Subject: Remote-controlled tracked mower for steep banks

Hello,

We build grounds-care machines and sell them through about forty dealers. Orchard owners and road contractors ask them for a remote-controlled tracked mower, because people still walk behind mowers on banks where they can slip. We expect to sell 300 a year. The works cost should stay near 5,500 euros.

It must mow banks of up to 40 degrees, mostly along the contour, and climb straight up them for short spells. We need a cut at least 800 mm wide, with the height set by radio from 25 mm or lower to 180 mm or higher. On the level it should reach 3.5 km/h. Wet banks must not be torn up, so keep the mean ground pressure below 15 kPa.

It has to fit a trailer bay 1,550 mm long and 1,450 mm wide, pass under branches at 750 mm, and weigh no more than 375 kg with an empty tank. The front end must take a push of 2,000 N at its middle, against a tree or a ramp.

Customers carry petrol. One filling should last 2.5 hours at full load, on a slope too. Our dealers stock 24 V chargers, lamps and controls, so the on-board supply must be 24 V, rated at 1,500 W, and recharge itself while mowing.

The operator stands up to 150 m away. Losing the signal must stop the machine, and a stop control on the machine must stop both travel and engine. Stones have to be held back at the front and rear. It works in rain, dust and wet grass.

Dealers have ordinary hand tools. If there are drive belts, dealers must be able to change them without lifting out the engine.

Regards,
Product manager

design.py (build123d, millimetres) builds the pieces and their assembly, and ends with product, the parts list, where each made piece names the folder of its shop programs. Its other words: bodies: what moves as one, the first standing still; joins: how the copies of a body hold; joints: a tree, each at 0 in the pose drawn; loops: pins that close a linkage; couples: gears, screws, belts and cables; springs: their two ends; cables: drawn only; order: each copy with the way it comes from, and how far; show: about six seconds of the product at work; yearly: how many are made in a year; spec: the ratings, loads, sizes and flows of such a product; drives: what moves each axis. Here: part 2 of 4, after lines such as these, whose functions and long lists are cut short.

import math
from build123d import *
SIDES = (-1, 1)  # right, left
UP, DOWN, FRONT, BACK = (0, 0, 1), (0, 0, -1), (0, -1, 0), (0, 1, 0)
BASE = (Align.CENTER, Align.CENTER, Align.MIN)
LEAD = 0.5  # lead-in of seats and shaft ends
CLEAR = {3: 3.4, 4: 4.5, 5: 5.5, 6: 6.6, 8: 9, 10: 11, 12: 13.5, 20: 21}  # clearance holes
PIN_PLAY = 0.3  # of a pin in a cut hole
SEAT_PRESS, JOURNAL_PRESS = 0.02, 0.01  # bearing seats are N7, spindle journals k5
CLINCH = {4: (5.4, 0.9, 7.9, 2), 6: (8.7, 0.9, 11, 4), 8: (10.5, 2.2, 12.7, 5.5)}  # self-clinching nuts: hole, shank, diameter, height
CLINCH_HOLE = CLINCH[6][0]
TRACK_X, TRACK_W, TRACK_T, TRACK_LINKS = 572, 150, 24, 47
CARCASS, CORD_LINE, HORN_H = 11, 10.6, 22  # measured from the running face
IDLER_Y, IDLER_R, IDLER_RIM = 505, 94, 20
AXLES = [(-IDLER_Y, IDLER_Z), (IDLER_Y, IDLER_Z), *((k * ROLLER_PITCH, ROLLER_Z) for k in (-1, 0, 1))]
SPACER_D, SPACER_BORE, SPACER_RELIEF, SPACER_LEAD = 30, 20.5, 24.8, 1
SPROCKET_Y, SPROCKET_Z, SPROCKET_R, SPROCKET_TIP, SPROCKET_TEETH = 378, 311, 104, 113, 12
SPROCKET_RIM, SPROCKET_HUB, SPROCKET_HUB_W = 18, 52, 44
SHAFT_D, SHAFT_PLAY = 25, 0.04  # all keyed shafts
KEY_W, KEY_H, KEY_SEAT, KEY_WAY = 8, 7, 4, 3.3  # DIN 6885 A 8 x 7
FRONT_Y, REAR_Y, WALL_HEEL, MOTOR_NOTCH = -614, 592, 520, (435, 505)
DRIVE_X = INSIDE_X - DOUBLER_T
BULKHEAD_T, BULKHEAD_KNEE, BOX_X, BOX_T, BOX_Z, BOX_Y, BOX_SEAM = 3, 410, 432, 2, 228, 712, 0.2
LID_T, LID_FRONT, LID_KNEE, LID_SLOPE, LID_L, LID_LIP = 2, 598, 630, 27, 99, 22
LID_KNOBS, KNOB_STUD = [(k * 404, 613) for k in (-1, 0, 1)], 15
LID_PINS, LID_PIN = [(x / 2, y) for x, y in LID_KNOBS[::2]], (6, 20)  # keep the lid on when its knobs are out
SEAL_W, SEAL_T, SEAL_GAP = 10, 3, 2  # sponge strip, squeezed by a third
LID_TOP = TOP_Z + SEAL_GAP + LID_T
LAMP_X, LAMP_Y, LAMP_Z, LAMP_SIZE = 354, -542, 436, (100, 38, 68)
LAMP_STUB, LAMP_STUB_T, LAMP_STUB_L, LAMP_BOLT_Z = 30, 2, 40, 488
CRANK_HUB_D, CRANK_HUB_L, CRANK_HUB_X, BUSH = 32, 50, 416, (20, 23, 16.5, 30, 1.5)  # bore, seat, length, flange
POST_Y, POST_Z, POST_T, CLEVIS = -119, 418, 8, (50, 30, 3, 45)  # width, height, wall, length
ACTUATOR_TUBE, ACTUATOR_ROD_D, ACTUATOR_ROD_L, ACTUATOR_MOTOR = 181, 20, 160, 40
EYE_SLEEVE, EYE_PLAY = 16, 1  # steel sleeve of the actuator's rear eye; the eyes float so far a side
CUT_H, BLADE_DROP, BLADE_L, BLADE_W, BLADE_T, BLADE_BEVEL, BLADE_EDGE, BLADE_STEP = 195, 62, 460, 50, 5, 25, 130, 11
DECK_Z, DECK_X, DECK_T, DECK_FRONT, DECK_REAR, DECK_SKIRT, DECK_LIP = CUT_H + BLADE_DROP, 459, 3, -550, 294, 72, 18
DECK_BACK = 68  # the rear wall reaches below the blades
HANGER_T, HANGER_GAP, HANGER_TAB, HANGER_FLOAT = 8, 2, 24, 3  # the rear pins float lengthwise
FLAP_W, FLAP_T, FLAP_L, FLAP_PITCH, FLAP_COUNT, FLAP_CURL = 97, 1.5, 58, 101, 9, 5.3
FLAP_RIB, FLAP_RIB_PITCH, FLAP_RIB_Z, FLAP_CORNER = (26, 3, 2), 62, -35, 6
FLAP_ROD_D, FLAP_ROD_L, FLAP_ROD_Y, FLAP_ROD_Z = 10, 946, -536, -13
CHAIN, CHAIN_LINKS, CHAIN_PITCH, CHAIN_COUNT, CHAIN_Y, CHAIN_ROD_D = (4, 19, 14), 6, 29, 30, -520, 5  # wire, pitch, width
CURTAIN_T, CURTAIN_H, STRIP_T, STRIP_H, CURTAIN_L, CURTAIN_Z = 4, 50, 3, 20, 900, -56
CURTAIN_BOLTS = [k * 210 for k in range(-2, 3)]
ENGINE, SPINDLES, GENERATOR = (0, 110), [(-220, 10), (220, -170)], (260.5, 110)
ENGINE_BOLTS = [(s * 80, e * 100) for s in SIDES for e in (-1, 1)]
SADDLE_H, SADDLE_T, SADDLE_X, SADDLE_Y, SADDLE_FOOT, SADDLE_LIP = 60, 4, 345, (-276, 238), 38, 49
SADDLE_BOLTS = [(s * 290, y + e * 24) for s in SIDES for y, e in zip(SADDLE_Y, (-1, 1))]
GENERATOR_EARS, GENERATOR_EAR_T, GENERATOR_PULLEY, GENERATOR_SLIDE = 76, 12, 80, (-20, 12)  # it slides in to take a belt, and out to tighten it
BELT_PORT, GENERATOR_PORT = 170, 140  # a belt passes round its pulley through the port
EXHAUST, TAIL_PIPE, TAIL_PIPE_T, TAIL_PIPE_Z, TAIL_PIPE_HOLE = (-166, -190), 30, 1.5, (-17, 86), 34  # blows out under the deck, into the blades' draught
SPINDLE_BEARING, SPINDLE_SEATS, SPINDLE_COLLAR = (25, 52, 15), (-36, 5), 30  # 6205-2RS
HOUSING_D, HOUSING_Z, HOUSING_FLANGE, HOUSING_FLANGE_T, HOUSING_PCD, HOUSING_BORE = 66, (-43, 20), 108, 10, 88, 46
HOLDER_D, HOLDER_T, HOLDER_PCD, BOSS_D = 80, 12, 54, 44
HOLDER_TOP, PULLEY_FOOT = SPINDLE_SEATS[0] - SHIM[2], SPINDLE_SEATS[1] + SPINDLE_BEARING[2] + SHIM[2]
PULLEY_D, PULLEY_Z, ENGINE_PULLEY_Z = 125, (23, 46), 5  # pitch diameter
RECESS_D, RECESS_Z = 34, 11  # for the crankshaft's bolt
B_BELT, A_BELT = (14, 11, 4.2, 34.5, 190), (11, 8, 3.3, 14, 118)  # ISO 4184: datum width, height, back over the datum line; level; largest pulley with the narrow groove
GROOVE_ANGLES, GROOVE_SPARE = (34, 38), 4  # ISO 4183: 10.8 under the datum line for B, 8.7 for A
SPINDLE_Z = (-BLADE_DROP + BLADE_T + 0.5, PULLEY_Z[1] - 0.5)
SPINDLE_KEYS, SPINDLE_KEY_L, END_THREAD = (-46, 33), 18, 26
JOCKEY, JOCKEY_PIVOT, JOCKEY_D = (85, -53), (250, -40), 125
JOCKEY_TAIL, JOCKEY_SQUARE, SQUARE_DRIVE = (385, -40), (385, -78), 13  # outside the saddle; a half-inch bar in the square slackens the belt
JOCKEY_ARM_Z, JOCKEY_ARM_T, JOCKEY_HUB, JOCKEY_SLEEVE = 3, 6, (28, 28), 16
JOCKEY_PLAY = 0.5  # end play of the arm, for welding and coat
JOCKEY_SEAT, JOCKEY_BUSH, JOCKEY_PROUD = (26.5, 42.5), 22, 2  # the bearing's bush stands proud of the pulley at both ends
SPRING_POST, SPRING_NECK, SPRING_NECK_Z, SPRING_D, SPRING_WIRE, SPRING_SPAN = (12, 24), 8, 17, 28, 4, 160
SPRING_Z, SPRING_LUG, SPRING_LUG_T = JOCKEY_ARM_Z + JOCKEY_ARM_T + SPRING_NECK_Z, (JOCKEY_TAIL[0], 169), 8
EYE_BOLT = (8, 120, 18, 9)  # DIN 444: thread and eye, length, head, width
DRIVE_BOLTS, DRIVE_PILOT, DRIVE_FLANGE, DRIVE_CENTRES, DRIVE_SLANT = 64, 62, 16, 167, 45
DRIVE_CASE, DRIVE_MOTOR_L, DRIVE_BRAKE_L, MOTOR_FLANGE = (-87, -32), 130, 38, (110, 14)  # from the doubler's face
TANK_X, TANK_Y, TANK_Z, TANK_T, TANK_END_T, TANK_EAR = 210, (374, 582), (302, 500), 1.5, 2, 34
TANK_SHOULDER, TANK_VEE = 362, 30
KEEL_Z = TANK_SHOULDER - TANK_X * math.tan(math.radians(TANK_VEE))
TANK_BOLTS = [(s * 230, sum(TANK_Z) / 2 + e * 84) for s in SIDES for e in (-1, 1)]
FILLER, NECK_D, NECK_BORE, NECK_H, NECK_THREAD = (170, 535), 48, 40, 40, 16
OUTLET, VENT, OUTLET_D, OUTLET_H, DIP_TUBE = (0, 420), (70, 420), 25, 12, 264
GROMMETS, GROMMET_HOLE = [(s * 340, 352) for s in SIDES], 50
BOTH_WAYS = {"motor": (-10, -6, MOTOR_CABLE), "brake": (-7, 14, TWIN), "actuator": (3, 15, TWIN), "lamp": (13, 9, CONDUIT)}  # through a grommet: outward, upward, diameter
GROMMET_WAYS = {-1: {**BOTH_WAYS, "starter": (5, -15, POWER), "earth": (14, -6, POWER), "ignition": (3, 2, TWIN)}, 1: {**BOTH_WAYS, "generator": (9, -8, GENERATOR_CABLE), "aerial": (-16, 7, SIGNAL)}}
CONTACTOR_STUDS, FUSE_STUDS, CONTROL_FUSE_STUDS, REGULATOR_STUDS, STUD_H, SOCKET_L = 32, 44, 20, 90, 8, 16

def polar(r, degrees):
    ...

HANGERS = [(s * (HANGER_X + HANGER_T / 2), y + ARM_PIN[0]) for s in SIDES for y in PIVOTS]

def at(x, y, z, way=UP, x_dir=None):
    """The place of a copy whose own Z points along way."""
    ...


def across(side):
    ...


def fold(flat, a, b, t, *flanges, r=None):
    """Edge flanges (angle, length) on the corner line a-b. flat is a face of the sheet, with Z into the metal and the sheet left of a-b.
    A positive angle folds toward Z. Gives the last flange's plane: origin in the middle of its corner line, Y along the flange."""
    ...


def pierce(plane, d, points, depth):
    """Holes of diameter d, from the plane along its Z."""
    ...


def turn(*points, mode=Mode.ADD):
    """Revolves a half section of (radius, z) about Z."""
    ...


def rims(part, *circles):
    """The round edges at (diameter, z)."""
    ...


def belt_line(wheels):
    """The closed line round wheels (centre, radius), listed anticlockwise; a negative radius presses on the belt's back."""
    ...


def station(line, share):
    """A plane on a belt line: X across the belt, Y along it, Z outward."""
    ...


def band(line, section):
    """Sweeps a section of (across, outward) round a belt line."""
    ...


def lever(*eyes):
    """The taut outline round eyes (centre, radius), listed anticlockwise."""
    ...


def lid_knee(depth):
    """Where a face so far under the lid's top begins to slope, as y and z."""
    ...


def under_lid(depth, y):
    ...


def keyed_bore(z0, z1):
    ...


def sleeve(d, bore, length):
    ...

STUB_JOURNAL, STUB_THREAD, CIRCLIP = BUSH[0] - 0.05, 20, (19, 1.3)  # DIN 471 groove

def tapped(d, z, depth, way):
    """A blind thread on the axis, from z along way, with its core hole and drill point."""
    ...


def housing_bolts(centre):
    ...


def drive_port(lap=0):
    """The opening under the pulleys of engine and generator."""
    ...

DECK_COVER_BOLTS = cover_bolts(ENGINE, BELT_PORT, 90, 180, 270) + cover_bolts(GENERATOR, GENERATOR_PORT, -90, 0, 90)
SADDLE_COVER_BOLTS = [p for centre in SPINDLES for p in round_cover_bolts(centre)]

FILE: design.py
def make_rod_lug():
    """Carries the flap rod between two flaps; stands on z = 0, with its heel toward +X."""
    height = -FLAP_ROD_Z - DECK_T
    with BuildPart() as lug:
        with BuildSketch(Plane.XZ):
            Polygon((-8, 0), (44, 0), (44, 5), (11, 5), (8, height + 6), (0, height + 9), (-8, height + 6), align=None)
            with Locations((0, height)):
                Circle(FLAP_ROD_D / 2 + PIN_PLAY, mode=Mode.SUBTRACT)
        extrude(amount=DECK_T / 2, both=True)
    return lug.part


def make_deck():
    """Its top face lies on z = 0."""
    top, under = Plane((0, 0, 0), (0, 1, 0), DOWN), Plane.XY.offset(-DECK_T)  # X rearward, Y to the left
    relief = 2 * DECK_T + 1
    x, front, rear = DECK_X - relief, DECK_FRONT + relief, DECK_REAR - relief
    with BuildPart() as deck:
        with BuildSketch(top):
            with Locations(((DECK_FRONT + DECK_REAR) / 2, 0)):
                Rectangle(DECK_REAR - DECK_FRONT, 2 * x)
                Rectangle(rear - front, 2 * DECK_X)
            with Locations((CHAIN_Y, 0)), GridLocations(0, CHAIN_PITCH, 1, CHAIN_COUNT):
                SlotOverall(CHAIN[2] + 2, CHAIN[0] + 1, mode=Mode.SUBTRACT)  # the chains' top links come through here
        extrude(amount=DECK_T)
        fold(top, (DECK_FRONT, x), (DECK_FRONT, -x), DECK_T, (90, DECK_LIP))
        fold(top, (DECK_REAR, -x), (DECK_REAR, x), DECK_T, (90, DECK_BACK))
        for s in SIDES:
            fold(top, *[(rear, s * DECK_X), (front, s * DECK_X)][::s], DECK_T, (90, 12))
            with BuildSketch(Plane.YZ.offset(s * DECK_X)):
                Polygon((DECK_FRONT, -8), (DECK_FRONT, -32), (DECK_FRONT + 50, -DECK_SKIRT), (rear, -DECK_SKIRT), (rear, -8), align=None)
            extrude(amount=-s * DECK_T, dir=(1, 0, 0))
            pierce(Plane.YZ.offset(s * (DECK_X - DECK_T / 2) - DECK_T / 2), FLAP_ROD_D + PIN_PLAY, [(FLAP_ROD_Y, FLAP_ROD_Z)], DECK_T)
        pierce(under, HOUSING_D + PIN_PLAY, SPINDLES, DECK_T)
        pierce(under, CLEAR[8], [p for centre in SPINDLES for p in housing_bolts(centre)], DECK_T)
        pierce(under, CLEAR[10], [*SADDLE_BOLTS, JOCKEY_PIVOT], DECK_T)
        with BuildSketch(under):
            add(drive_port())
            with Locations(*HANGERS):
                Rectangle(HANGER_T + PIN_PLAY, HANGER_TAB + PIN_PLAY)
        extrude(amount=DECK_T, mode=Mode.SUBTRACT)
        pierce(under, TAIL_PIPE_HOLE, [EXHAUST], DECK_T)
        pierce(under, CLINCH_HOLE, DECK_COVER_BOLTS, DECK_T)
        pierce(Plane.XZ.offset(-DECK_REAR), CLEAR[6], [(x, CURTAIN_Z) for x in CURTAIN_BOLTS], DECK_T)
    return deck.part


def flap_blank():
    """Curled about X; hangs toward -Z, on the -Y side of its rod."""
    outer = FLAP_CURL + FLAP_T
    with BuildPart() as flap:
        with BuildSketch(Plane.YZ):
            Circle(outer)
            Circle(FLAP_CURL, mode=Mode.SUBTRACT)
            Rectangle(outer, outer, align=Align.MAX, mode=Mode.SUBTRACT)
            with Locations((-outer, 0)):
                Rectangle(FLAP_T, FLAP_L, align=(Align.MIN, Align.MAX))
        extrude(amount=FLAP_W / 2, both=True)
        fillet(flap.edges().filter_by(Axis.Y).group_by(Axis.Z)[0], FLAP_CORNER)
    return flap.part


def make_flap():
    length, width, height = FLAP_RIB
    with BuildPart() as flap:
        add(flap_blank())
        for face, mode in ((FLAP_CURL + FLAP_T, Mode.ADD), (FLAP_CURL, Mode.SUBTRACT)):
            with BuildSketch(Plane.XZ.offset(face)):
                with Locations((0, FLAP_RIB_Z)), GridLocations(FLAP_RIB_PITCH, 0, 2, 1):
                    SlotOverall(length + 2 * height, width + 2 * height, rotation=90)
            extrude(amount=height, taper=45, mode=mode)
    return flap.part


FLAP_ROD_THREAD = 16
CHAINS = [(k - (CHAIN_COUNT - 1) / 2) * CHAIN_PITCH for k in range(CHAIN_COUNT)]
CHAIN_PIN_X, CHAIN_PIN_D, CHAIN_ROD_L = CHAINS[-1] + 2.7, 1.6, 2 * CHAINS[-1] + 20


def make_flap_rod():
    with BuildPart() as rod:
        Cylinder(FLAP_ROD_D / 2, FLAP_ROD_L)
    return rod.part


def make_chain_rod():
    with BuildPart() as rod:
        Cylinder(CHAIN_ROD_D / 2, CHAIN_ROD_L)
        pierce(Plane.YZ.offset(-CHAIN_ROD_D / 2), CHAIN_PIN_D, [(0, s * CHAIN_PIN_X) for s in SIDES], CHAIN_ROD_D)
    return rod.part


def strip(height, t, holes_down):
    with BuildPart() as flat:
        with BuildSketch(Plane.XZ):
            with Locations((0, holes_down - height / 2)):
                RectangleRounded(CURTAIN_L, height, 2)
            with Locations(*((x, 0) for x in CURTAIN_BOLTS)):
                Circle(CLEAR[6] / 2, mode=Mode.SUBTRACT)
        extrude(amount=-t)
    return flat.part


def make_rear_curtain():
    return strip(CURTAIN_H, CURTAIN_T, 12)


def make_curtain_strip():
    return strip(STRIP_H, STRIP_T, STRIP_H / 2)


GENERATOR_BOLTS = [(0, e * GENERATOR_EARS) for e in (-1, 1)]
GENERATOR_NUTS = [(GENERATOR[0] + x, GENERATOR[1] + y) for x, y in GENERATOR_BOLTS]
SLIDE_L, SLIDE_MIDDLE = GENERATOR_SLIDE[1] - GENERATOR_SLIDE[0], sum(GENERATOR_SLIDE) / 2

def make_engine_saddle():
    """Carries engine and generator over the belts, and guards them."""
    top, under = Plane((0, 0, SADDLE_H), (0, 1, 0), DOWN), Plane.XY.offset(SADDLE_H - SADDLE_T)  # X rearward, Y to the left
    relief = 2 * SADDLE_T + 1
    x, (front, rear) = SADDLE_X - relief, SADDLE_Y
    with BuildPart() as saddle:
        with BuildSketch(under):
            with Locations((0, sum(SADDLE_Y) / 2)):
                Rectangle(2 * x, rear - front)
                Rectangle(2 * SADDLE_X, rear - front - 2 * relief)
            with Locations((GENERATOR[0] + SLIDE_MIDDLE, GENERATOR[1])):
                SlotCenterToCenter(SLIDE_L, GENERATOR_PULLEY + 12, mode=Mode.SUBTRACT)
        extrude(amount=SADDLE_T)
        for a, b in (((front, x), (front, -x)), ((rear, -x), (rear, x))):
            fold(top, a, b, SADDLE_T, (90, SADDLE_H - SADDLE_T), (-90, SADDLE_FOOT))
        for s in SIDES:
            fold(top, *[(rear - relief, s * SADDLE_X), (front + relief, s * SADDLE_X)][::s], SADDLE_T, (90, SADDLE_LIP))
        pierce(under, 62 + PIN_PLAY, [ENGINE], SADDLE_T)
        pierce(under, BELT_PORT, SPINDLES, SADDLE_T)
        pierce(under, TAIL_PIPE_HOLE, [EXHAUST], SADDLE_T)
        pierce(under, CLINCH[8][0], GENERATOR_NUTS, SADDLE_T)
        pierce(under, CLINCH_HOLE, SADDLE_COVER_BOLTS, SADDLE_T)
        pierce(under, CLEAR[10], [(ENGINE[0] + x, ENGINE[1] + y) for x, y in ENGINE_BOLTS], SADDLE_T)
        pierce(Plane.XY, CLEAR[10], SADDLE_BOLTS, SADDLE_T)
    return saddle.part


HOUSING_SEAT = -DECK_T - HOUSING_FLANGE_T


def make_spindle_housing():
    (low, high), seat, land = HOUSING_Z, (SPINDLE_BEARING[1] - SEAT_PRESS) / 2, (SPINDLE_SEATS[0] + SPINDLE_BEARING[2], SPINDLE_SEATS[1])
    r, flange, bore = HOUSING_D / 2, HOUSING_FLANGE / 2, HOUSING_BORE / 2
    with BuildPart() as housing:
        turn((seat, low), (r, low), (r, HOUSING_SEAT), (flange, HOUSING_SEAT), (flange, -DECK_T), (r, -DECK_T), (r, high), (seat, high), (seat, land[1]), (bore, land[1]), (bore, land[0]), (seat, land[0]))
        chamfer(rims(housing, *((d, z) for d in (2 * seat, HOUSING_D) for z in HOUSING_Z)), LEAD)
        pierce(Plane.XY.offset(HOUSING_SEAT), 8, housing_bolts((0, 0)), HOUSING_FLANGE_T)  # M8
    return housing.part


def key_seat(z, length):
    with BuildSketch(Plane.YZ.offset(SHAFT_D / 2 - KEY_SEAT)) as seat:
        with Locations((0, z)):
            SlotOverall(length, KEY_W, rotation=90)
    extrude(seat.sketch, 2 * KEY_SEAT, mode=Mode.SUBTRACT)


def make_spindle():
    (low, high), (lower, upper), width = SPINDLE_Z, SPINDLE_SEATS, SPINDLE_BEARING[2]
    with BuildPart() as spindle:
        for d, z0, z1 in ((SHAFT_D - SHAFT_PLAY, low, high), (SHAFT_D + JOURNAL_PRESS, lower, upper + width), (SPINDLE_COLLAR, lower + width, upper)):
            with Locations((0, 0, z0)):
                Cylinder(d / 2, z1 - z0, align=BASE)
        chamfer(rims(spindle, *((SHAFT_D - SHAFT_PLAY, z) for z in SPINDLE_Z)), LEAD)
        tapped(10, low, END_THREAD, 1)
        tapped(10, high, END_THREAD, -1)
        for z in SPINDLE_KEYS:
            key_seat(z, SPINDLE_KEY_L)
    return spindle.part


HOLDER_Z = BLADE_T - BLADE_DROP
BLADE_SCREWS = [(0, e * HOLDER_PCD / 2) for e in (-1, 1)]


def make_blade_holder():
    """Its flange closes the housing's skirt against wrapping grass."""
    with BuildPart() as holder:
        with Locations((0, 0, HOLDER_Z)):
            Cylinder(HOLDER_D / 2, HOLDER_T, align=BASE)
            Cylinder(BOSS_D / 2, HOLDER_TOP - HOLDER_Z, align=BASE)
        keyed_bore(HOLDER_Z, HOLDER_TOP)
        pierce(Plane.XY.offset(HOLDER_Z), 10, BLADE_SCREWS, HOLDER_T)  # M10
    return holder.part


def blade_blank():
    """Lies along Y and turns clockwise; each cutting end stands out on its leading side."""
    tip, root, edge = BLADE_L / 2, BLADE_L / 2 - BLADE_EDGE, BLADE_W / 2 + BLADE_STEP
    half = [(BLADE_W / 2, root - BLADE_STEP), (edge, root), (edge, tip - 3), (0, tip), (-BLADE_W / 2, tip - 3)]
    with BuildPart() as blade:
        with BuildSketch():
            Polygon(*half, *((-x, -y) for x, y in half), align=None)
        extrude(amount=BLADE_T)
        pierce(Plane.XY, 10 + PIN_PLAY, [(0, 0)], BLADE_T)
        pierce(Plane.XY, CLEAR[10], BLADE_SCREWS, BLADE_T)
    return blade.part


BLADE_LAND = 0.4


def make_blade():
    edge, run = BLADE_W / 2 + BLADE_STEP, (BLADE_T - BLADE_LAND) / math.tan(math.radians(BLADE_BEVEL))
    with BuildPart() as blade:
        add(blade_blank())
        with BuildSketch(Plane.XZ):
            for s in (-1, 1):
                Polygon(*[(s * edge, BLADE_LAND), (s * edge, BLADE_T), (s * (edge - run), BLADE_T)][::s], align=None)
        extrude(amount=BLADE_L / 2, both=True, mode=Mode.SUBTRACT)
    return blade.part


def groove_width(pitch_d, belt, height):
    """Of a belt's groove in a pulley, so far over the datum line."""
    return belt[0] + 2 * height * math.tan(math.radians(GROOVE_ANGLES[pitch_d > belt[4]] / 2))


def groove_section(pitch_d, belt, over=0):
    """The V-groove for a belt, as (radius, z); it ends so far over the belt's back."""
    _, height, back, level, _ = belt
    low, high = back - height - GROOVE_SPARE, back + over
    return [(pitch_d / 2 + h, level + way * groove_width(pitch_d, belt, h) / 2) for h, way in ((low, -1), (high, -1), (high, 1), (low, 1))]


PULLEY_OD = PULLEY_D + 2 * B_BELT[2]


def make_spindle_pulley():
    with BuildPart() as pulley:
        turn((0, PULLEY_FOOT), (BOSS_D / 2, PULLEY_FOOT), (BOSS_D / 2, PULLEY_Z[0]), (PULLEY_OD / 2, PULLEY_Z[0]), (PULLEY_OD / 2, PULLEY_Z[1]), (0, PULLEY_Z[1]))
        turn(*groove_section(PULLEY_D, B_BELT, 2), mode=Mode.SUBTRACT)
        keyed_bore(PULLEY_FOOT, PULLEY_Z[1])
    return pulley.part


def make_engine_pulley():
    with BuildPart() as pulley:
        with Locations((0, 0, ENGINE_PULLEY_Z)):
            Cylinder(PULLEY_OD / 2, PULLEY_Z[1] - ENGINE_PULLEY_Z, align=BASE)
        for belt in (A_BELT, B_BELT):
            turn(*groove_section(PULLEY_D, belt, 2), mode=Mode.SUBTRACT)
        Cylinder(RECESS_D / 2, RECESS_Z, align=BASE, mode=Mode.SUBTRACT)
        keyed_bore(RECESS_Z, PULLEY_Z[1])
    return pulley.part


def from_pivot(point):
    return point[0] - JOCKEY_PIVOT[0], point[1] - JOCKEY_PIVOT[1]


def make_jockey_arm():
    with BuildPart() as arm:
        with BuildSketch():
            add(lever(((0, 0), 23), (from_pivot(JOCKEY), 17)))
            add(lever(((0, 0), 23), (from_pivot(JOCKEY_SQUARE), 16), (from_pivot(JOCKEY_TAIL), 14)))
            with Locations(from_pivot(JOCKEY_SQUARE)):
                Rectangle(SQUARE_DRIVE, SQUARE_DRIVE, mode=Mode.SUBTRACT)
            Circle((JOCKEY_HUB[0] + 0.2) / 2, mode=Mode.SUBTRACT)
        extrude(amount=JOCKEY_ARM_T)
    return arm.part


def make_jockey_hub():
    with BuildPart() as hub:
        add(sleeve(JOCKEY_HUB[0], JOCKEY_SLEEVE, JOCKEY_HUB[1]))
        chamfer(hub.edges().filter_by(GeomType.CIRCLE), LEAD)
    return hub.part


JOCKEY_SLEEVE_L, JOCKEY_JOURNAL, JOCKEY_BORE = JOCKEY_ARM_Z + JOCKEY_HUB[1] + JOCKEY_PLAY, JOCKEY_SLEEVE - 0.08, 10.5


def make_jockey_sleeve():
    with BuildPart() as pivot:
        Cylinder(SPACER_D / 2, JOCKEY_ARM_Z, align=BASE)
        Cylinder(JOCKEY_JOURNAL / 2, JOCKEY_SLEEVE_L, align=BASE)
        chamfer(rims(pivot, (JOCKEY_JOURNAL, JOCKEY_SLEEVE_L)), LEAD)
        Cylinder(JOCKEY_BORE / 2, JOCKEY_SLEEVE_L, align=BASE, mode=Mode.SUBTRACT)
    return pivot.part


JOCKEY_BOSS = (25, JOCKEY_SEAT[0] - JOCKEY_ARM_Z - JOCKEY_ARM_T)


def make_jockey_boss():
    return sleeve(JOCKEY_BOSS[0], 10, JOCKEY_BOSS[1])  # M10


SPRING_NECK_W = 5


def make_spring_post():
    low, high = SPRING_NECK_Z - SPRING_NECK_W / 2, SPRING_NECK_Z + SPRING_NECK_W / 2
    with BuildPart() as post:
        Cylinder(SPRING_POST[0] / 2, SPRING_POST[1], align=BASE)
        chamfer(rims(post, SPRING_POST), LEAD)
        turn((SPRING_NECK / 2, low), (SPRING_POST[0], low), (SPRING_POST[0], high), (SPRING_NECK / 2, high), mode=Mode.SUBTRACT)
    return post.part


# ---------------------------------------------------------------- fuel tank


TANK_LEAF, TANK_INSIDE = TANK_X / math.cos(math.radians(TANK_VEE)), TANK_Y[1] - TANK_Y[0] - 2 * TANK_T


def tank_wall(y, top):
    """A wall that follows the floor's vee, from y rearward."""
    with BuildSketch(Plane.XZ.offset(-y)) as wall:
        Polygon((0, KEEL_Z), (TANK_X, TANK_SHOULDER), (TANK_X, top), (-TANK_X, top), (-TANK_X, TANK_SHOULDER), align=None)
    extrude(wall.sketch, TANK_T, dir=BACK)


def make_tank_bottom():
    """Its keel is Y, and its left leaf lies on z = 0."""
    with BuildPart() as bottom:
        Box(TANK_LEAF, TANK_INSIDE, TANK_T, align=(Align.MIN, Align.CENTER, Align.MIN))
        fold(Plane.XY, (0, TANK_INSIDE / 2), (0, -TANK_INSIDE / 2), TANK_T, (2 * TANK_VEE, TANK_LEAF))
    return bottom.part


def make_tank_top():
    """With the front wall."""
    face, under, edge = Plane((0, sum(TANK_Y) / 2, TANK_Z[1]), across(1), DOWN), Plane.XY.offset(TANK_Z[1] - TANK_T), (TANK_Y[1] - TANK_Y[0]) / 2
    with BuildPart() as top:
        with BuildSketch(face):
            Rectangle(2 * TANK_X, 2 * edge)
        extrude(amount=TANK_T)
        fold(face, (TANK_X, edge), (-TANK_X, edge), TANK_T, (90, 8 * TANK_T))
        tank_wall(TANK_Y[0], TANK_Z[1] - 4 * TANK_T)
        pierce(under, NECK_BORE, [FILLER], TANK_T)
        pierce(under, 14, [OUTLET, VENT], TANK_T)
    return top.part


def make_tank_back():
    with BuildPart() as back:
        tank_wall(TANK_Y[1] - TANK_T, TANK_Z[1] - TANK_T)
    return back.part


def make_tank_end():
    """Its inner face lies on x = 0, its middle on z = 0; an ear turns outward at the bulkhead."""
    inner, half = Plane.YZ, (TANK_Z[1] - TANK_Z[0]) / 2
    with BuildPart() as end:
        with BuildSketch(inner):
            with Locations((TANK_Y[0], 0)):
                Rectangle(REAR_Y - TANK_Y[0], 2 * half, align=(Align.MIN, Align.CENTER))
        extrude(amount=TANK_END_T)
        fold(inner, (REAR_Y, -half), (REAR_Y, half), TANK_END_T, (90, TANK_EAR))
        pierce(Plane.XZ.offset(-REAR_Y), CLEAR[6] + 1, [(x - TANK_X, z - sum(TANK_Z) / 2) for x, z in TANK_BOLTS if x > 0], TANK_END_T)
    return end.part


NECK_RELIEF = (43, 6)


def make_filler_neck():
    """M48 x 3 for the cap."""
    high = NECK_H - NECK_THREAD
    with BuildPart() as neck:
        add(sleeve(NECK_D, NECK_BORE - 2, NECK_H))
        chamfer(rims(neck, (NECK_D, NECK_H)), 2)
        turn((NECK_RELIEF[0] / 2, high - NECK_RELIEF[1]), (NECK_D, high - NECK_RELIEF[1]), (NECK_D, high), (NECK_RELIEF[0] / 2, high), mode=Mode.SUBTRACT)
    return neck.part


def make_outlet_boss():
    return sleeve(OUTLET_D, 12, OUTLET_H)  # M12 x 1.5


# ---------------------------------------------------------------- bought: fasteners and bearings

HEXAGON = {6: (10, 4, 5.2), 8: (13, 5.3, 6.8), 10: (16, 6.4, 8.4), 12: (18, 7.5, 10.8), 20: (30, 12.5, 18)}  # across flats, head, nut
FLANGE_HEAD = {6: (10, 6.6, 14.2), 8: (13, 8.1, 18), 10: (15, 9.2, 22.3), 12: (16, 11.5, 26.6)}  # DIN 6921: across flats, height, flange


def hexagon(flats, z0, z1):
    corner = flats / math.sqrt(3)
    edge = (corner - flats / 2) * 0.8
    with BuildSketch(Plane.XY.offset(z0)) as outline:
        RegularPolygon(corner, 6)
    extrude(outline.sketch, z1 - z0)
    turn((flats / 2, z1), (corner + 1, z1 - edge - 0.8), (corner + 1, z1), mode=Mode.SUBTRACT)


def shank(d, length):
    turn((0, -length), (d / 2 - 0.6, -length), (d / 2, 0.6 - length), (d / 2, 0), (0, 0))


def hex_bolt(d, length):
    with BuildPart() as bolt:
        hexagon(HEXAGON[d][0], 0, HEXAGON[d][1])
        shank(d, length)
    return bolt.part


def flange_bolt(d, length):
    flats, height, flange = FLANGE_HEAD[d]
    with BuildPart() as bolt:
        hexagon(flats, 0, height)
        turn((0, 0), (flange / 2, 0), (flange / 2, 0.15 * d), (flats / 2, 0.3 * d), (0, 0.3 * d))
        shank(d, length)
    return bolt.part


def hex_nut(d, height):
    with BuildPart() as nut:
        hexagon(HEXAGON[d][0], 0, height)
        Cylinder(d / 2, height, align=BASE, mode=Mode.SUBTRACT)
    return nut.part


def lock_nut(d):
    flats, _, height = HEXAGON[d]
    with BuildPart() as nut:
        hexagon(flats, 0, height)
        turn((0, height), (0.47 * flats, height), (0.4 * flats, height + 0.3 * d), (0, height + 0.3 * d))
        Cylinder(d / 2, 2 * height, align=BASE, mode=Mode.SUBTRACT)
    return nut.part


def pan_screw(d, length):
    head, height = {3: (5.6, 2.4), 4: (8, 3.1), 5: (9.5, 3.7)}[d]
    with BuildPart() as screw:
        turn((0, 0), (head / 2, 0), (head / 2, 0.45 * height), (0.3 * head, height), (0, height))
        with Locations((0, 0, height)):
            Box(0.5 * head, 0.12 * head, height, mode=Mode.SUBTRACT)
            Box(0.12 * head, 0.5 * head, height, mode=Mode.SUBTRACT)
        shank(d, length)
    return screw.part


def cap_screw(d, length):
    head, socket = {4: (7, 3), 5: (8.5, 4)}[d]
    with BuildPart() as screw:
        turn((0, 0), (head / 2, 0), (head / 2, 0.9 * d), (0.45 * head, d), (0, d))
        with BuildSketch(Plane.XY.offset(d)):
            RegularPolygon(socket / 2, 6, major_radius=False)
        extrude(amount=-0.55 * d, mode=Mode.SUBTRACT)
        shank(d, length)
    return screw.part


def clinch_nut(d):
    hole, depth, outside, height = CLINCH[d]
    with BuildPart() as nut:
        turn((d / 2, -depth), (hole / 2, -depth), (hole / 2, 0), (outside / 2, 0), (outside / 2, height), (d / 2, height))
    return nut.part


def make_eye_bolt():
    """About its eye, whose axis is X."""
    d, length, head, width = EYE_BOLT
    with BuildPart() as bolt:
        Sphere(head / 2, rotation=(0, 90, 0))
        Box(width, head + 1, head + 1, mode=Mode.INTERSECT)
        shank(d, length)
        Cylinder(d / 2, head, rotation=(0, 90, 0), mode=Mode.SUBTRACT)
    return bolt.part


def make_lid_pin():
    with BuildPart() as pin:
        shank(*LID_PIN)
    return pin.part


def make_lid_seal():
    """Round the lid's underside, and drawn into the edges that it presses on."""
    half, rear = BOX_X + LID_T, BOX_Y + BOX_T
    upper, lower = ([(LID_FRONT, LID_TOP - depth), lid_knee(depth), under_lid(depth, rear)] for depth in (LID_T, LID_T + SEAL_T))
    with BuildPart() as seal:
        with BuildSketch(Plane.YZ):
            Polygon(*lower, *reversed(upper), align=None)
        extrude(amount=half, both=True)
        with Locations((0, (LID_FRONT + rear) / 2, BOX_Z)):
            Box(2 * (half - SEAL_W), rear - LID_FRONT - 2 * SEAL_W, LID_TOP, align=BASE, mode=Mode.SUBTRACT)
    return seal.part


def make_castle_nut():
    with BuildPart() as nut:
        hexagon(HEXAGON[20][0], 0, 16)
        Cylinder(14, 22, align=BASE)
        with Locations((0, 0, 16)), PolarLocations(0, 3, 30):
            Box(30, 4.5, 6, align=BASE, mode=Mode.SUBTRACT)
        Cylinder(10, 22, align=BASE, mode=Mode.SUBTRACT)
    return nut.part


def split_pin(d, length):
    """The eye lies on z = 0 and the legs point to -Z; they are spread once it is in. Drawn straight"""
    with BuildPart() as pin:
        Cylinder(d / 2 - 0.15, length, align=(Align.CENTER, Align.CENTER, Align.MAX))
        with Locations((0, 0, 0.75 * d)):
            Cylinder(0.9 * d, d - 0.3, rotation=(90, 0, 0))
            Cylinder(0.4 * d, d, rotation=(90, 0, 0), mode=Mode.SUBTRACT)
    return pin.part


CLEVIS_PIN_L, CLEVIS_PIN_HOLE = 30, 24.5


def make_clevis_pin():
    with BuildPart() as pin:
        turn((0, -CLEVIS_PIN_L), (5, -CLEVIS_PIN_L), (6, 2 - CLEVIS_PIN_L), (6, 0), (10, 0), (10, 2.4), (8.4, 4), (0, 4))
        pierce(Plane.XZ.offset(-6), 3.2, [(0, -CLEVIS_PIN_HOLE)], 12)
    return pin.part


def parallel_key(length):
    with BuildPart() as key:
        with BuildSketch():
            SlotOverall(length, KEY_W)
        extrude(amount=KEY_H)
    return key.part


def bearing_rings(bore, outside, width):
    """Inner and outer ring."""
    split = (bore + outside) / 2 - 0.6
    return sleeve(split, bore, width), sleeve(outside, split + 0.6, width)


def make_bush():
    bore, seat, length, flange, t = BUSH
    with BuildPart() as bush:
        turn((bore / 2, t - length), (seat / 2 + SEAT_PRESS, t - length), (seat / 2 + SEAT_PRESS, 0), (flange / 2, 0), (flange / 2, t), (bore / 2, t))
    return bush.part


def make_circlip():
    with BuildPart() as clip:
        with BuildSketch():
            with Locations((0, 0.5)):
                Circle(CIRCLIP[0] / 2 + 2.1)
            with Locations((0, -10)):
                RectangleRounded(11.6, 6.6, 2)
            Circle(CIRCLIP[0] / 2, mode=Mode.SUBTRACT)
            Rectangle(3.6, 20, align=(Align.CENTER, Align.MAX), mode=Mode.SUBTRACT)
        extrude(amount=1.2)
    return clip.part


def make_star_knob():
    with BuildPart() as knob:
        with BuildSketch(Plane.XY.offset(10)) as star:
            Circle(16)
            with PolarLocations(18, 7):
                Circle(4.8, mode=Mode.SUBTRACT)
            fillet(star.vertices(), 1.9)
        extrude(amount=11)
        turn((10, 21), (17, 18.5), (17, 21), mode=Mode.SUBTRACT)
        Cylinder(7, 10, align=BASE)
        shank(6, KNOB_STUD)
    return knob.part


def make_guard_chain():
    """Hangs down from the inside of its first link, which lies in the XZ plane."""
    wire, pitch, width = CHAIN
    with BuildPart() as link:
        with BuildSketch(Plane.XZ, mode=Mode.PRIVATE) as middle:
            SlotOverall(pitch + wire, width - wire, rotation=90)
        with BuildSketch():
            with Locations(((width - wire) / 2, 0)):
                Circle(wire / 2)
        sweep(path=middle.sketch.wire())
    return Part([Pos(Z=-pitch / 2 - k * (pitch - 0.02)) * Rot(Z=90 * (k % 2)) * link.part.solid() for k in range(CHAIN_LINKS)])


def rubber_grommet(hole, lip, ways):
    """It closes round each lead, at (x, y, diameter)."""
    r = hole / 2
    with BuildPart() as grommet:
        turn((0, -BULKHEAD_T - 2), (r + lip, -BULKHEAD_T - 2), (r + lip, -BULKHEAD_T), (r, -BULKHEAD_T), (r, 0), (r + lip, 0), (r + lip, 2), (0, 2))
        for x, y, d in ways:
            pierce(Plane.XY.offset(-BULKHEAD_T - 2), d + 0.2, [(x, y)], BULKHEAD_T + 4)
    return grommet.part


def lead_grommet(side):
    return rubber_grommet(GROMMET_HOLE, 2, [(side * x, -z, d) for x, z, d in GROMMET_WAYS[side].values()])


def make_cable_clip():
    with BuildPart() as clip:
        Box(30, 20, 2, align=BASE)
        with Locations((0, 0, 13)):
            Cylinder(12, 10, rotation=(90, 0, 0))
            Cylinder(10, 10, rotation=(90, 0, 0), mode=Mode.SUBTRACT)
            Box(12, 10, 4, align=(Align.MIN, Align.CENTER, Align.MIN), mode=Mode.SUBTRACT)  # the leads snap in and out here
    return clip.part


def socket(d, *places):
    """Keyed sockets with their plugs, along each place's Z"""
    with Locations(*places):
        Cylinder(d / 2, SOCKET_L, align=BASE)
        Box(d / 4, d / 2 + 1.5, SOCKET_L - 4, align=(Align.CENTER, Align.MIN, Align.MIN))


def nipple(*places):
    """For a hose or a Bowden cable, along each place's Z"""
    with Locations(*places):
        Cylinder(3.5, SOCKET_L, align=BASE)


SEAM = 0.8  # width and depth of the groove where two shells of a case meet


def seam(plane, width, height, r):
    with BuildSketch(plane) as groove:
        RectangleRounded(width + 2 * SEAM, height + 2 * SEAM, r)
        RectangleRounded(width - 2 * SEAM, height - 2 * SEAM, r - SEAM, mode=Mode.SUBTRACT)
    extrude(groove.sketch, SEAM, dir=plane.z_dir, mode=Mode.SUBTRACT)


# ---------------------------------------------------------------- bought: tracks and belts

TRACK_WHEELS = [(AXLES[0], IDLER_R), (AXLES[1], IDLER_R), ((SPROCKET_Y, SPROCKET_Z), SPROCKET_R)]
TOOTH_UP = 70  # degrees from the rear to a tooth that lies in the track
LUG = [(16, -8), (40, -8), (54, -21), (80, -23), (80, -5), (58, -4), (46, 7), (35, 7), (34, 21), (23, 21), (22, 7), (16, 5)]
LUG_RIBS, LUG_GROOVE = (20, 6.2, 9), (2.4, 1.2)  # fine ribs along each lug: first groove, pitch, count; width, depth
CLEAT_X, CLEAT = 67, (12, 9, 4)  # inside, near each edge


def make_track():
    """Lies in the XY plane, round its wheels. The steel cords and bars inside are left undrawn"""
    line = belt_line([(centre, r + CORD_LINE) for centre, r in TRACK_WHEELS])
    first = line.param_at_point(Vector(SPROCKET_Y, SPROCKET_Z) + Vector(polar(SPROCKET_R + CORD_LINE, TOOTH_UP)))
    pockets, links = ([station(line, first + (k + half) / TRACK_LINKS).offset(-CORD_LINE) for k in range(TRACK_LINKS)] for half in (0, 0.5))
    edge = TRACK_W / 2
    with BuildPart() as link:
        with BuildSketch(Plane.XY.offset(TRACK_T)):
            Polygon(*LUG, align=None)
        extrude(amount=CARCASS - TRACK_T - 3, taper=-14)
        with BuildSketch(Plane.XZ):
            Polygon((edge - 0.5, 0), (edge + 20, 0), (edge + 20, TRACK_T), (edge - 3, TRACK_T), (edge - 0.5, CARCASS + 2), align=None)  # shoulder
            with Locations((LUG_RIBS[0], TRACK_T)), GridLocations(LUG_RIBS[1], 0, LUG_RIBS[2], 1, align=Align.MIN):
                Polygon((0, -LUG_GROOVE[1]), (LUG_GROOVE[0], LUG_GROOVE[1]), (-LUG_GROOVE[0], LUG_GROOVE[1]), align=None)
        extrude(amount=40, both=True, mode=Mode.SUBTRACT)
        with Locations((CLEAT_X, 0, 1)):
            Box(*CLEAT, align=BASE)
        for z, size in ((4, (13, 30)), (-HORN_H, (7, 10))):
            with BuildSketch(Plane.XY.offset(z)):
                with Locations((17.5, 0)):
                    Rectangle(*size)
        loft()
        mirror(about=Plane.YZ)
    half = [(46, 0), (edge, 4), (edge, CARCASS), (13, CARCASS), (11, CARCASS + 3)]
    with BuildPart() as track:
        band(line, [(x, z - CORD_LINE) for x, z in (*half, *((-x, z) for x, z in reversed(half)))])
        with Locations(*(plane.location for plane in links)):
            add(link.part)
        with Locations(*(plane.location for plane in pockets)):
            Box(SPROCKET_RIM + 2, 30, 20, mode=Mode.SUBTRACT)
        split(bisect_by=Plane.XZ, keep=Keep.BOTTOM)  # lugs lie flat on the ground
    return track.part


def v_belt(wheels, belt):
    """Its flanks are drawn as they lie in the grooves."""
    _, height, back, level, _ = belt
    narrow, wide = (min(groove_width(2 * r, belt, h) for _, r in wheels if r > 0) / 2 for h in (back - height, back))
    with BuildPart() as loop:
        band(belt_line(wheels), [(level - narrow, back - height), (level + narrow, back - height), (level + wide, back), (level - wide, back)])
    return loop.part


def make_blade_belt():
    return v_belt([(ENGINE, PULLEY_D / 2), *((centre, PULLEY_D / 2) for centre in SPINDLES), (JOCKEY, -JOCKEY_D / 2 - B_BELT[2])], B_BELT)


def make_generator_belt():
    return v_belt([(ENGINE, PULLEY_D / 2), (GENERATOR, GENERATOR_PULLEY / 2)], A_BELT)


def make_jockey_pulley():
    """Hub with the bearing's outer ring, web and flanged rim."""
    r, middle = JOCKEY_D / 2, B_BELT[3]
    bore, hub, rim = JOCKEY_BUSH / 2 + 0.2, JOCKEY_SEAT[1] - JOCKEY_PROUD - middle, PULLEY_Z[1] - middle
    half = [(bore, hub), (22, hub), (22, 1.5), (r - 1.5, 1.5), (r - 1.5, rim), (r + 3, rim), (r, rim - 2)]
    with BuildPart() as pulley:
        turn(*((x, middle - z) for x, z in half), *((x, middle + z) for x, z in reversed(half)))
    return pulley.part


SPRING_ENDS = [Vector(JOCKEY_TAIL[0], JOCKEY_TAIL[1] + y, DECK_Z + SPRING_Z) for y in (SPRING_SPAN, 0)]
HOOK_R = (SPRING_D - SPRING_WIRE) / 2
HOOK_INSET = HOOK_R - SPRING_WIRE / 2 - SPRING_NECK / 2 - 0.03
EYE_AT = (JOCKEY_TAIL[0], SPRING_ENDS[0].Y - HOOK_INSET + math.sqrt((HOOK_R - SPRING_WIRE / 2) ** 2 - (EYE_BOLT[3] / 2) ** 2) + EYE_BOLT[0] / 2 - 0.03)  # the hook lies on the eye's edges


def make_jockey_spring():
    """Along Z, from the eye bolt to the post; the coils are drawn as a tube."""
    body = HOOK_INSET + HOOK_R / 2 + 1
    with BuildPart() as spring:
        with Locations((0, 0, body)):
            add(sleeve(SPRING_D, SPRING_D - 2 * SPRING_WIRE, SPRING_SPAN - 2 * body))
        with Locations((0, 0, HOOK_INSET), (0, 0, SPRING_SPAN - HOOK_INSET)):
            Torus(HOOK_R, SPRING_WIRE / 2, rotation=(90, 0, 0))
    return spring.part


# ---------------------------------------------------------------- bought: travel drive; Z is the output shaft, z = 0 the doubler's face

DRIVE_MOTOR = (DRIVE_CENTRES, 0)
DRIVE_HOLES = [polar(DRIVE_BOLTS / math.sqrt(2), 90 * k) for k in range(4)]
SPROCKET_SEAT = TRACK_X - DRIVE_X - SPROCKET_HUB_W / 2
NUT_SEAT = SPROCKET_SEAT + SPROCKET_HUB_W + 3
DRIVE_KEY_L, SPLIT_PIN_Z = 40, NUT_SEAT + 18.2
CASE_SCREWS = [*(polar(66, a) for a in (90, 150, 210, 270)), (88, 57), (88, -57), *((DRIVE_CENTRES + x, y) for x, y in (polar(47, a) for a in (-75, 0, 75)))]

CASE_SPLIT, CASE_SCREW_Z, LAYSHAFTS = DRIVE_CASE[0] + 22, DRIVE_CASE[0] + 36, (92, DRIVE_CENTRES)
MOTOR_SOCKET = at(47, 0, GROMMETS[1][0] + BOTH_WAYS["motor"][0] - DRIVE_X, across(1))  # in line with its way through the grommet
BRAKE_SOCKET = at(49, 0, DRIVE_CASE[0] - DRIVE_MOTOR_L - DRIVE_BRAKE_L / 2, across(1))


def make_gear_case():
    back, front = DRIVE_CASE
    with BuildPart() as case:
        with BuildSketch(Plane.XY.offset(back)):
            add(lever(((0, 0), 66), (DRIVE_MOTOR, 46)))
        extrude(amount=front - back - 8)
        chamfer(case.faces().sort_by(Axis.Z)[-1].edges(), 8)
        with BuildSketch(Plane.XY.offset(CASE_SPLIT)):
            add(lever(((0, 0), 70), (DRIVE_MOTOR, 50)))
        extrude(amount=4, both=True)  # the flanges of the two halves
        with Locations(*((x, y, CASE_SCREW_Z) for x, y in CASE_SCREWS)):
            Cylinder(8, 26, align=(Align.CENTER, Align.CENTER, Align.MAX))
            Cylinder(7.5, front - CASE_SCREW_Z, align=BASE, mode=Mode.SUBTRACT)
        with Locations(*((x, 0, front - 10) for x in LAYSHAFTS)):
            Cylinder(24, 10, align=BASE)  # bearing caps of the layshafts
            with PolarLocations(29, 6, 30):
                Box(14, 4, 8, align=BASE)  # their ribs
        turn((0, front - 8), (42, front - 8), (32, front), (30, -DRIVE_FLANGE), (0, -DRIVE_FLANGE))
        with BuildSketch(Plane.XZ):
            Polygon((-54, front - 9), (54, front - 9), (28, -DRIVE_FLANGE - 2), (-28, -DRIVE_FLANGE - 2), align=None)
        rib = extrude(amount=2.5, both=True, mode=Mode.PRIVATE)
        with PolarLocations(0, 3):
            add(rib)
        with BuildSketch(Plane.XY.offset(-DRIVE_FLANGE)):
            RectangleRounded(DRIVE_BOLTS + 24, DRIVE_BOLTS + 24, 12, rotation=45)
        extrude(amount=DRIVE_FLANGE)
        turn((0, 0), (DRIVE_PILOT / 2, 0), (DRIVE_PILOT / 2, 14), (27, 18), (25, SPROCKET_SEAT - 6), (0, SPROCKET_SEAT - 6))
        pierce(Plane.XY.offset(-DRIVE_FLANGE), 10, DRIVE_HOLES, DRIVE_FLANGE)  # M10
        pierce(Plane.XY.offset(back + 20), 30.1, [(0, 0)], SPROCKET_SEAT - back)
    return case.part


def make_case_screw():
    """The head of a screw that joins the case's halves."""
    with BuildPart() as head:
        hexagon(HEXAGON[6][0], 0, 6)
        Cylinder(6.5, 1.5, align=BASE)
    return head.part


def make_motor_flange():
    """This, the motor and the brake are about the motor's axis."""
    with BuildPart() as flange:
        with Locations((0, 0, DRIVE_CASE[0] - MOTOR_FLANGE[1])):
            Cylinder(MOTOR_FLANGE[0] / 2, MOTOR_FLANGE[1], align=BASE)
        chamfer(flange.edges().sort_by(Axis.Z)[-1], 2)
    return flange.part


def make_travel_motor():
    with BuildPart() as motor:
        with Locations((0, 0, DRIVE_CASE[0] - DRIVE_MOTOR_L)):
            Cylinder(50, DRIVE_MOTOR_L - MOTOR_FLANGE[1], align=BASE)
            with PolarLocations(50, 18, 10):
                Box(9, 3, DRIVE_MOTOR_L - 22, align=BASE)  # cooling ribs
        socket(22, MOTOR_SOCKET)
    return motor.part


def make_travel_brake():
    with BuildPart() as brake:
        with Locations((0, 0, DRIVE_CASE[0] - DRIVE_MOTOR_L - DRIVE_BRAKE_L)):
            Cylinder(51.5, DRIVE_BRAKE_L, align=BASE)
        chamfer(brake.edges().sort_by(Axis.Z)[0], 3)
        socket(10, BRAKE_SOCKET)
    return brake.part


def make_output_shaft():
    start, r, end = DRIVE_CASE[0] + 20.1, (SHAFT_D - SHAFT_PLAY) / 2, NUT_SEAT + 25
    with BuildPart() as shaft:
        turn((0, start), (15, start), (15, SPROCKET_SEAT), (r, SPROCKET_SEAT), (r, NUT_SEAT - 4), (10, NUT_SEAT - 4), (10, end - 1), (9, end), (0, end))
        key_seat(SPROCKET_SEAT + SPROCKET_HUB_W / 2, DRIVE_KEY_L)
        pierce(Plane.XZ.offset(-10), 4, [(0, SPLIT_PIN_Z)], 20)
    return shaft.part


# ---------------------------------------------------------------- bought: lift actuator; Z from the rear pin to the rod's, pins along X

ACTUATOR_SOCKET = at(ACTUATOR_MOTOR + 4, 0, 30, DOWN)


def make_actuator_housing():
    with BuildPart() as housing:
        with BuildSketch(Plane.YZ):
            with Locations((0, 15)):
                SlotCenterToCenter(30, 20, rotation=90)
        extrude(amount=CLEVIS[0] / 2 - CLEVIS[2] - 2, both=True)
        with BuildSketch(Plane.YZ):
            Circle(EYE_SLEEVE / 2)
        extrude(amount=CLEVIS[0] / 2 - CLEVIS[2] - EYE_PLAY, both=True)
        with BuildSketch(Plane.XY.offset(30)):
            with Locations((ACTUATOR_MOTOR / 2, 0)):
                RectangleRounded(ACTUATOR_MOTOR + 40, 40, 12)
        extrude(amount=42)
        seam(Plane.XY.shift_origin((ACTUATOR_MOTOR / 2, 0, 0)).offset(52), ACTUATOR_MOTOR + 40, 40, 12)
        socket(10, ACTUATOR_SOCKET)
        with BuildSketch(Plane.XY.offset(72)) as tube:
            Rectangle(36, 36)
            chamfer(tube.vertices(), 6)
            with PolarLocations(18, 4), GridLocations(0, 18, 1, 2):
                Rectangle(1.6, 1.6, mode=Mode.SUBTRACT)  # the extrusion's flutes
        extrude(amount=ACTUATOR_TUBE - 78)
        with BuildSketch(Plane.XY.offset(ACTUATOR_TUBE - 6)):
            RectangleRounded(38, 38, 8)  # end cap with the wiper
        extrude(amount=6)
        with Locations((0, 0, ACTUATOR_TUBE)), GridLocations(25, 25, 2, 2):
            Cylinder(2.8, 2, align=BASE)  # its screws
        pierce(Plane.XY.offset(36), ACTUATOR_ROD_D + 0.1, [(0, 0)], ACTUATOR_TUBE)
        pierce(Plane.YZ.offset(-CLEVIS[0] / 2), 10.2, [(0, 0)], CLEVIS[0])
    return housing.part


def make_actuator_motor():
    with BuildPart() as motor:
        with Locations((ACTUATOR_MOTOR, 0, 72)):
            Cylinder(19, 92, align=BASE)
        fillet(motor.edges().sort_by(Axis.Z)[-1], 3)
        with Locations((ACTUATOR_MOTOR, 0, 164)):
            Cylinder(6, 3, align=BASE)  # bearing boss
            with GridLocations(0, 24, 1, 2):
                Cylinder(2.8, 2, align=BASE)  # tie screws
    return motor.part


def make_actuator_rod():
    """About its own pin."""
    with BuildPart() as rod:
        turn((0, -ACTUATOR_ROD_L), (ACTUATOR_ROD_D / 2, -ACTUATOR_ROD_L), (ACTUATOR_ROD_D / 2, 11), (ACTUATOR_ROD_D / 2 - 2, 13), (0, 13))
        pierce(Plane.YZ.offset(-ACTUATOR_ROD_D), 10.2, [(0, 0)], 2 * ACTUATOR_ROD_D)
    return rod.part


# ---------------------------------------------------------------- bought: engine and generator; z = 0 is the saddle's top

ENGINE_H, ENGINE_KEY_Z, ENGINE_KEY_L = 266, 29, 32
STARTER_SOCKETS = {name: at(126, 82, z, BACK) for name, z in (("starter", 60), ("earth", 82), ("ignition", 104))}
FUEL_NIPPLE, THROTTLE_NIPPLE, VENT_NIPPLE = at(140, -215, 68, across(1)), at(140, -215, 120, across(1)), at(165, -135, 180, BACK)
GENERATOR_H, GENERATOR_BOX = 104, (56, 64, 30)
GENERATOR_SOCKET = at(0, GENERATOR_BOX[1] / 2, GENERATOR_H + GENERATOR_BOX[2] / 2, BACK)


def make_engine_block():
    with BuildPart() as block:
        with BuildSketch():
            RectangleRounded(200, 236, 24)
        extrude(amount=28)
        with BuildSketch(Plane.XY.offset(28)):
            add(lever(((0, 10), 108), ((0, -70), 72)))
        extrude(amount=122)
        with Locations((0, -190, 88)):
            Box(96, 130, 84)  # cylinder and head
            with GridLocations(0, 11, 1, 10):
                Box(140, 3.5, 116)
        with BuildSketch(Plane.XZ.offset(255)):
            with Locations((0, 88)):
                RectangleRounded(104, 92, 20)
        extrude(amount=34, taper=10)  # rocker cover
        with Locations((92, -215, 96)):
            Cylinder(18, 90, rotation=(0, 90, 0))  # inlet and carburettor
        with Locations((118, -215, 52)):
            Cylinder(24, 98, align=BASE)
        with Locations((-76, -215, 96)):
            Cylinder(16, 60, rotation=(0, 90, 0))  # exhaust port
        with Locations((126, 52, 44)):
            Cylinder(34, 106, align=BASE)  # starter
        with Locations((-120, 40, 66)):
            Cylinder(33, 66, rotation=(0, 90, 0))  # oil filter
        socket(12, *STARTER_SOCKETS.values())
        nipple(FUEL_NIPPLE, THROTTLE_NIPPLE)
        Cylinder(31, 3, align=(Align.CENTER, Align.CENTER, Align.MAX))
        pierce(Plane.XY, 10, ENGINE_BOLTS, 22)  # M10
        pierce(Plane.XY.offset(-3), 35.1, [(0, 0)], 123)
    return block.part


def make_engine_shroud():
    with BuildPart() as shroud:
        for z, r, nose in ((150, 165, 82), (215, 160, 76), (244, 128, 44)):
            with BuildSketch(Plane.XY.offset(z)):
                add(lever(((0, 0), r), ((0, -180), nose)))
        loft(ruled=True)
        turn((0, 244), (104, 244), (94, ENGINE_H - 4), (88, ENGINE_H), (0, ENGINE_H))  # recoil starter
        with Locations((0, 0, ENGINE_H)), PolarLocations(58, 18):
            Box(34, 8, 12, mode=Mode.SUBTRACT)
        with Locations((0, 0, 253)), PolarLocations(98, 14, 40, 300):
            Box(24, 26, 12, mode=Mode.SUBTRACT)  # the fan draws through these windows and the grille below, clear of the hood
        with Locations((0, 0, 232)), PolarLocations(140, 17, -10, 212):
            Box(36, 18, 20, mode=Mode.SUBTRACT)
        with Locations((116, 20, 250)):
            Box(40, 14, 14)
        with Locations((140, 20, 250)):
            Cylinder(10, 80, rotation=(90, 0, 0))  # its handle
        with BuildSketch(Plane.XY.offset(150)):
            with Locations((140, -205)):
                RectangleRounded(104, 150, 22)
        extrude(amount=78, taper=4)  # air cleaner
        nipple(VENT_NIPPLE)
    return shroud.part


def make_engine_silencer():
    with BuildPart() as silencer:
        with BuildSketch(Plane.XZ.offset(150)):
            with Locations((-166, 96)):
                RectangleRounded(120, 100, 34)
        extrude(amount=180)
        with BuildSketch(Plane.XZ.offset(160)):
            with Locations((-172, 96)):
                RectangleRounded(124, 106, 38)
        bar = extrude(amount=3, mode=Mode.PRIVATE)
        with Locations(*((0, -26 * k, 0) for k in range(7))):
            add(bar)  # wire guard
        with Locations((EXHAUST[0] - ENGINE[0], EXHAUST[1] - ENGINE[1], 10)):
            Cylinder(TAIL_PIPE / 2 - TAIL_PIPE_T - 0.1, 40, align=BASE)  # outlet stub, for the tail pipe
            Cylinder(TAIL_PIPE / 2 - 2 * TAIL_PIPE_T, 60, align=BASE, mode=Mode.SUBTRACT)
    return silencer.part


def make_crankshaft():
    """Heights from the deck's top."""
    end, r = RECESS_Z + 0.5, (SHAFT_D - SHAFT_PLAY) / 2
    with BuildPart() as shaft:
        turn((0, end), (r - LEAD, end), (r, end + LEAD), (r, PULLEY_Z[1]), (17.5, PULLEY_Z[1]), (17.5, SADDLE_H + 119.9), (0, SADDLE_H + 119.9))
        key_seat(ENGINE_KEY_Z, ENGINE_KEY_L)
        tapped(10, end, END_THREAD, 1)
    return shaft.part


def make_generator():
    with BuildPart() as generator:
        with BuildSketch():
            Circle(60)
            with Locations((-SLIDE_MIDDLE, 0)):
                RectangleRounded(SLIDE_L + 26, 2 * GENERATOR_EARS + 26, 12)
                with GridLocations(0, 2 * GENERATOR_EARS, 1, 2):
                    SlotCenterToCenter(SLIDE_L, CLEAR[8], mode=Mode.SUBTRACT)
        extrude(amount=GENERATOR_EAR_T)
        Cylinder(56, GENERATOR_H, align=BASE)
        chamfer(generator.edges().sort_by(Axis.Z)[-1], 8)
        with Locations((0, 0, 60)), PolarLocations(58, 16):
            Box(12, 9, 56, mode=Mode.SUBTRACT)  # cooling slots
        with Locations((0, 0, GENERATOR_H)):
            Box(*GENERATOR_BOX, align=BASE)  # terminal box with the fuses
        socket(24, GENERATOR_SOCKET)
        pierce(Plane.XY, 20.1, [(0, 0)], 90)
    return generator.part


def make_generator_rotor():
    """Shaft and pulley, with heights from the deck's top."""
    r, top = GENERATOR_PULLEY / 2 + A_BELT[2], SADDLE_H + 89.9
    with BuildPart() as rotor:
        turn((0, ENGINE_PULLEY_Z), (r, ENGINE_PULLEY_Z), (r, PULLEY_Z[0]), (10, PULLEY_Z[0]), (10, top), (0, top))
        turn(*groove_section(GENERATOR_PULLEY, A_BELT, 2), mode=Mode.SUBTRACT)
    return rotor.part


def make_fuel_cap():
    with BuildPart() as cap:
        turn((NECK_D / 2, 2 - NECK_THREAD - 6), (33, 2 - NECK_THREAD - 6), (33, 0), (28, 6), (14, 9), (12, 14), (0, 14), (0, 0), (NECK_D / 2, 0))
        with Locations((0, 0, -10)), PolarLocations(34, 20):
            Cylinder(2.4, 20, mode=Mode.SUBTRACT)
        with BuildSketch(Plane.XZ):
            with Locations((0, 20)):
                Rectangle(8, 14)
            with Locations((0, 37)):
                RectangleRounded(24, 26, 9)
        extrude(amount=3, both=True)  # key
    return cap.part


TAP_H, VENT_H = 20, 40  # of their bodies, over the bosses


def tank_nipple(height):
    return at(0, -5, height - 7, FRONT)


def tank_fitting(height, reach):
    """M12 x 1.5, with a hose nipple near its top, and a bore that reaches so far down."""
    hexagon(17, 0, 6)
    turn((0, -OUTLET_H), (6, -OUTLET_H), (6, 0), (7, 6), (7, height), (0, height))
    nipple(tank_nipple(height))
    pierce(Plane.XY.offset(-reach), 5, [(0, 0)], reach + height - 4)
    pierce(Plane(tank_nipple(height)).offset(-5), 4, [(0, 0)], SOCKET_L + 5)


def make_fuel_tap():
    """Open; its plug and lever are drawn as one with it"""
    with BuildPart() as tap:
        turn((0, -DIP_TUBE), (5, -DIP_TUBE), (5, 20 - DIP_TUBE), (4, 21 - DIP_TUBE), (4, 0), (0, 0))  # dip tube and strainer
        tank_fitting(TAP_H, DIP_TUBE)
        with Locations((0, 0, TAP_H)):
            Box(4, 30, 10, align=BASE)
    return tap.part


def make_vent_valve():
    """Its mouth lies in the tank's roof, over the petrol of a full tank. In its body a float shuts it under petrol, and a weight on a roll-over; both are left undrawn"""
    with BuildPart() as valve:
        tank_fitting(VENT_H, OUTLET_H)
    return valve.part


# ---------------------------------------------------------------- bought: electrics; z = 0 is the face that each is fixed on

LAMP_SOCKET = at(0, LAMP_SIZE[1] / 2, 0, BACK)


def make_lamp_housing():
    width, depth, height = LAMP_SIZE
    with BuildPart() as housing:
        with BuildSketch(Plane.XZ):
            RectangleRounded(width, height, 12)
        extrude(amount=depth / 2, both=True)
        chamfer(housing.faces().sort_by(Axis.Y)[-1].edges(), 8)
        fillet(housing.faces().sort_by(Axis.Y)[0].edges(), 2)
        with BuildSketch(Plane.XZ.offset(depth / 2)):
            RectangleRounded(width - 14, height - 14, 6)
        extrude(amount=-6, mode=Mode.SUBTRACT)
        seam(Plane.XZ.offset(depth / 2 - 8), width, height, 12)  # of the bezel
        with Locations((-26, depth / 2, 0), (26, depth / 2, 0)), GridLocations(8, 0, 4, 1):
            Box(4, 10, height, mode=Mode.SUBTRACT)  # cooling fins
        socket(12, LAMP_SOCKET)
        with BuildSketch(Plane.YZ):
            with Locations((0, (LAMP_BOLT_Z - LAMP_Z + height / 2) / 2 - 2)):
                SlotCenterToCenter(LAMP_BOLT_Z - LAMP_Z - height / 2 + 4, 18, rotation=90)
            with Locations((0, LAMP_BOLT_Z - LAMP_Z)):
                Circle(CLEAR[8] / 2, mode=Mode.SUBTRACT)
        extrude(amount=LAMP_STUB / 2 - LAMP_STUB_T, both=True)
    return housing.part


def make_lamp_lens():
    width, depth, height = LAMP_SIZE
    face = Plane.XZ.offset(depth / 2 - 1)
    with BuildPart() as lens:
        with BuildSketch(face):
            RectangleRounded(width - 14, height - 14, 6)
        extrude(amount=-5)
        with Locations(face), GridLocations(16.5, 16.5, 5, 3):
            Cone(3, 7.5, 4, align=(Align.CENTER, Align.CENTER, Align.MAX), mode=Mode.SUBTRACT)  # fifteen reflector cups
    return lens.part


def make_aerial():
    with BuildPart() as aerial:
        turn((0, 0), (32, 0), (32, 8), (28, 12), (12, 14), (7, 32), (4, 34), (4, 68), (5.5, 70), (5.5, 90), (3, 93), (0, 93))
    return aerial.part


STICKS, TRANSMITTER_H = [(s * 46, -22) for s in SIDES], 50


def make_transmitter():
    """Lies on its back, with the carrying handle toward -Y."""
    with BuildPart() as case:
        with BuildSketch(Plane.XY.offset(7)) as outline:
            half = [(52, -80), (88, -52), (84, 60), (68, 80)]
            Polygon(*half, *((-x, y) for x, y in reversed(half)), align=None)
            fillet(outline.vertices(), 16)
        extrude(amount=TRANSMITTER_H - 7)
        fillet(case.edges().group_by(Axis.Z)[0] + case.edges().group_by(Axis.Z)[-1], 8)
        with BuildSketch(Plane.XY.offset(TRANSMITTER_H / 2 + 2)):
            Rectangle(200, 200)
            add(offset(outline.sketch_local, -SEAM, mode=Mode.PRIVATE), mode=Mode.SUBTRACT)
        extrude(amount=SEAM, mode=Mode.SUBTRACT)  # seam
        with Locations(*((s * 85.5, 36, 12) for s in SIDES)), GridLocations(0, 10, 1, 4):
            Box(4, 4, TRANSMITTER_H, align=BASE, mode=Mode.SUBTRACT)  # grips
        with Locations(at(-85, 10, 20, across(1))):
            Cylinder(3.5, 12, mode=Mode.SUBTRACT)  # charging jack
        with Locations(*(at(s * 70, -66, 32, (s * 0.6, -0.8, 0), UP) for s in SIDES)):
            Cylinder(5, 16)  # trim wheels
        with Locations((0, 16, 0)):
            Box(100, 100, 8, align=BASE)  # battery cover
        with Locations((0, -82, 30)):
            Box(48, 16, 20)  # aerial housing
        with Locations(*((x, y, TRANSMITTER_H - 1) for x, y in STICKS)):
            Cylinder(30, 4, align=BASE)
        with Locations(*((x, y, TRANSMITTER_H - 4) for x, y in STICKS)):
            Cylinder(23, 8, align=BASE, mode=Mode.SUBTRACT)
        with Locations((0, 46, TRANSMITTER_H)):
            Box(70, 36, 4, mode=Mode.SUBTRACT)  # display
        with BuildLine() as handle:
            FilletPolyline((-42, -68, 16), (-42, -108, 3), (42, -108, 3), (42, -68, 16), radius=10)
        with BuildSketch(Plane(handle.line @ 0, z_dir=handle.line % 0)):
            Circle(2)
        sweep(path=handle.line)
        with Locations(*((x, -58, TRANSMITTER_H - 2) for x in (-50, -24, 24, 50))):
            Cylinder(2.5, 20, align=BASE)  # toggle switches
    return case.part
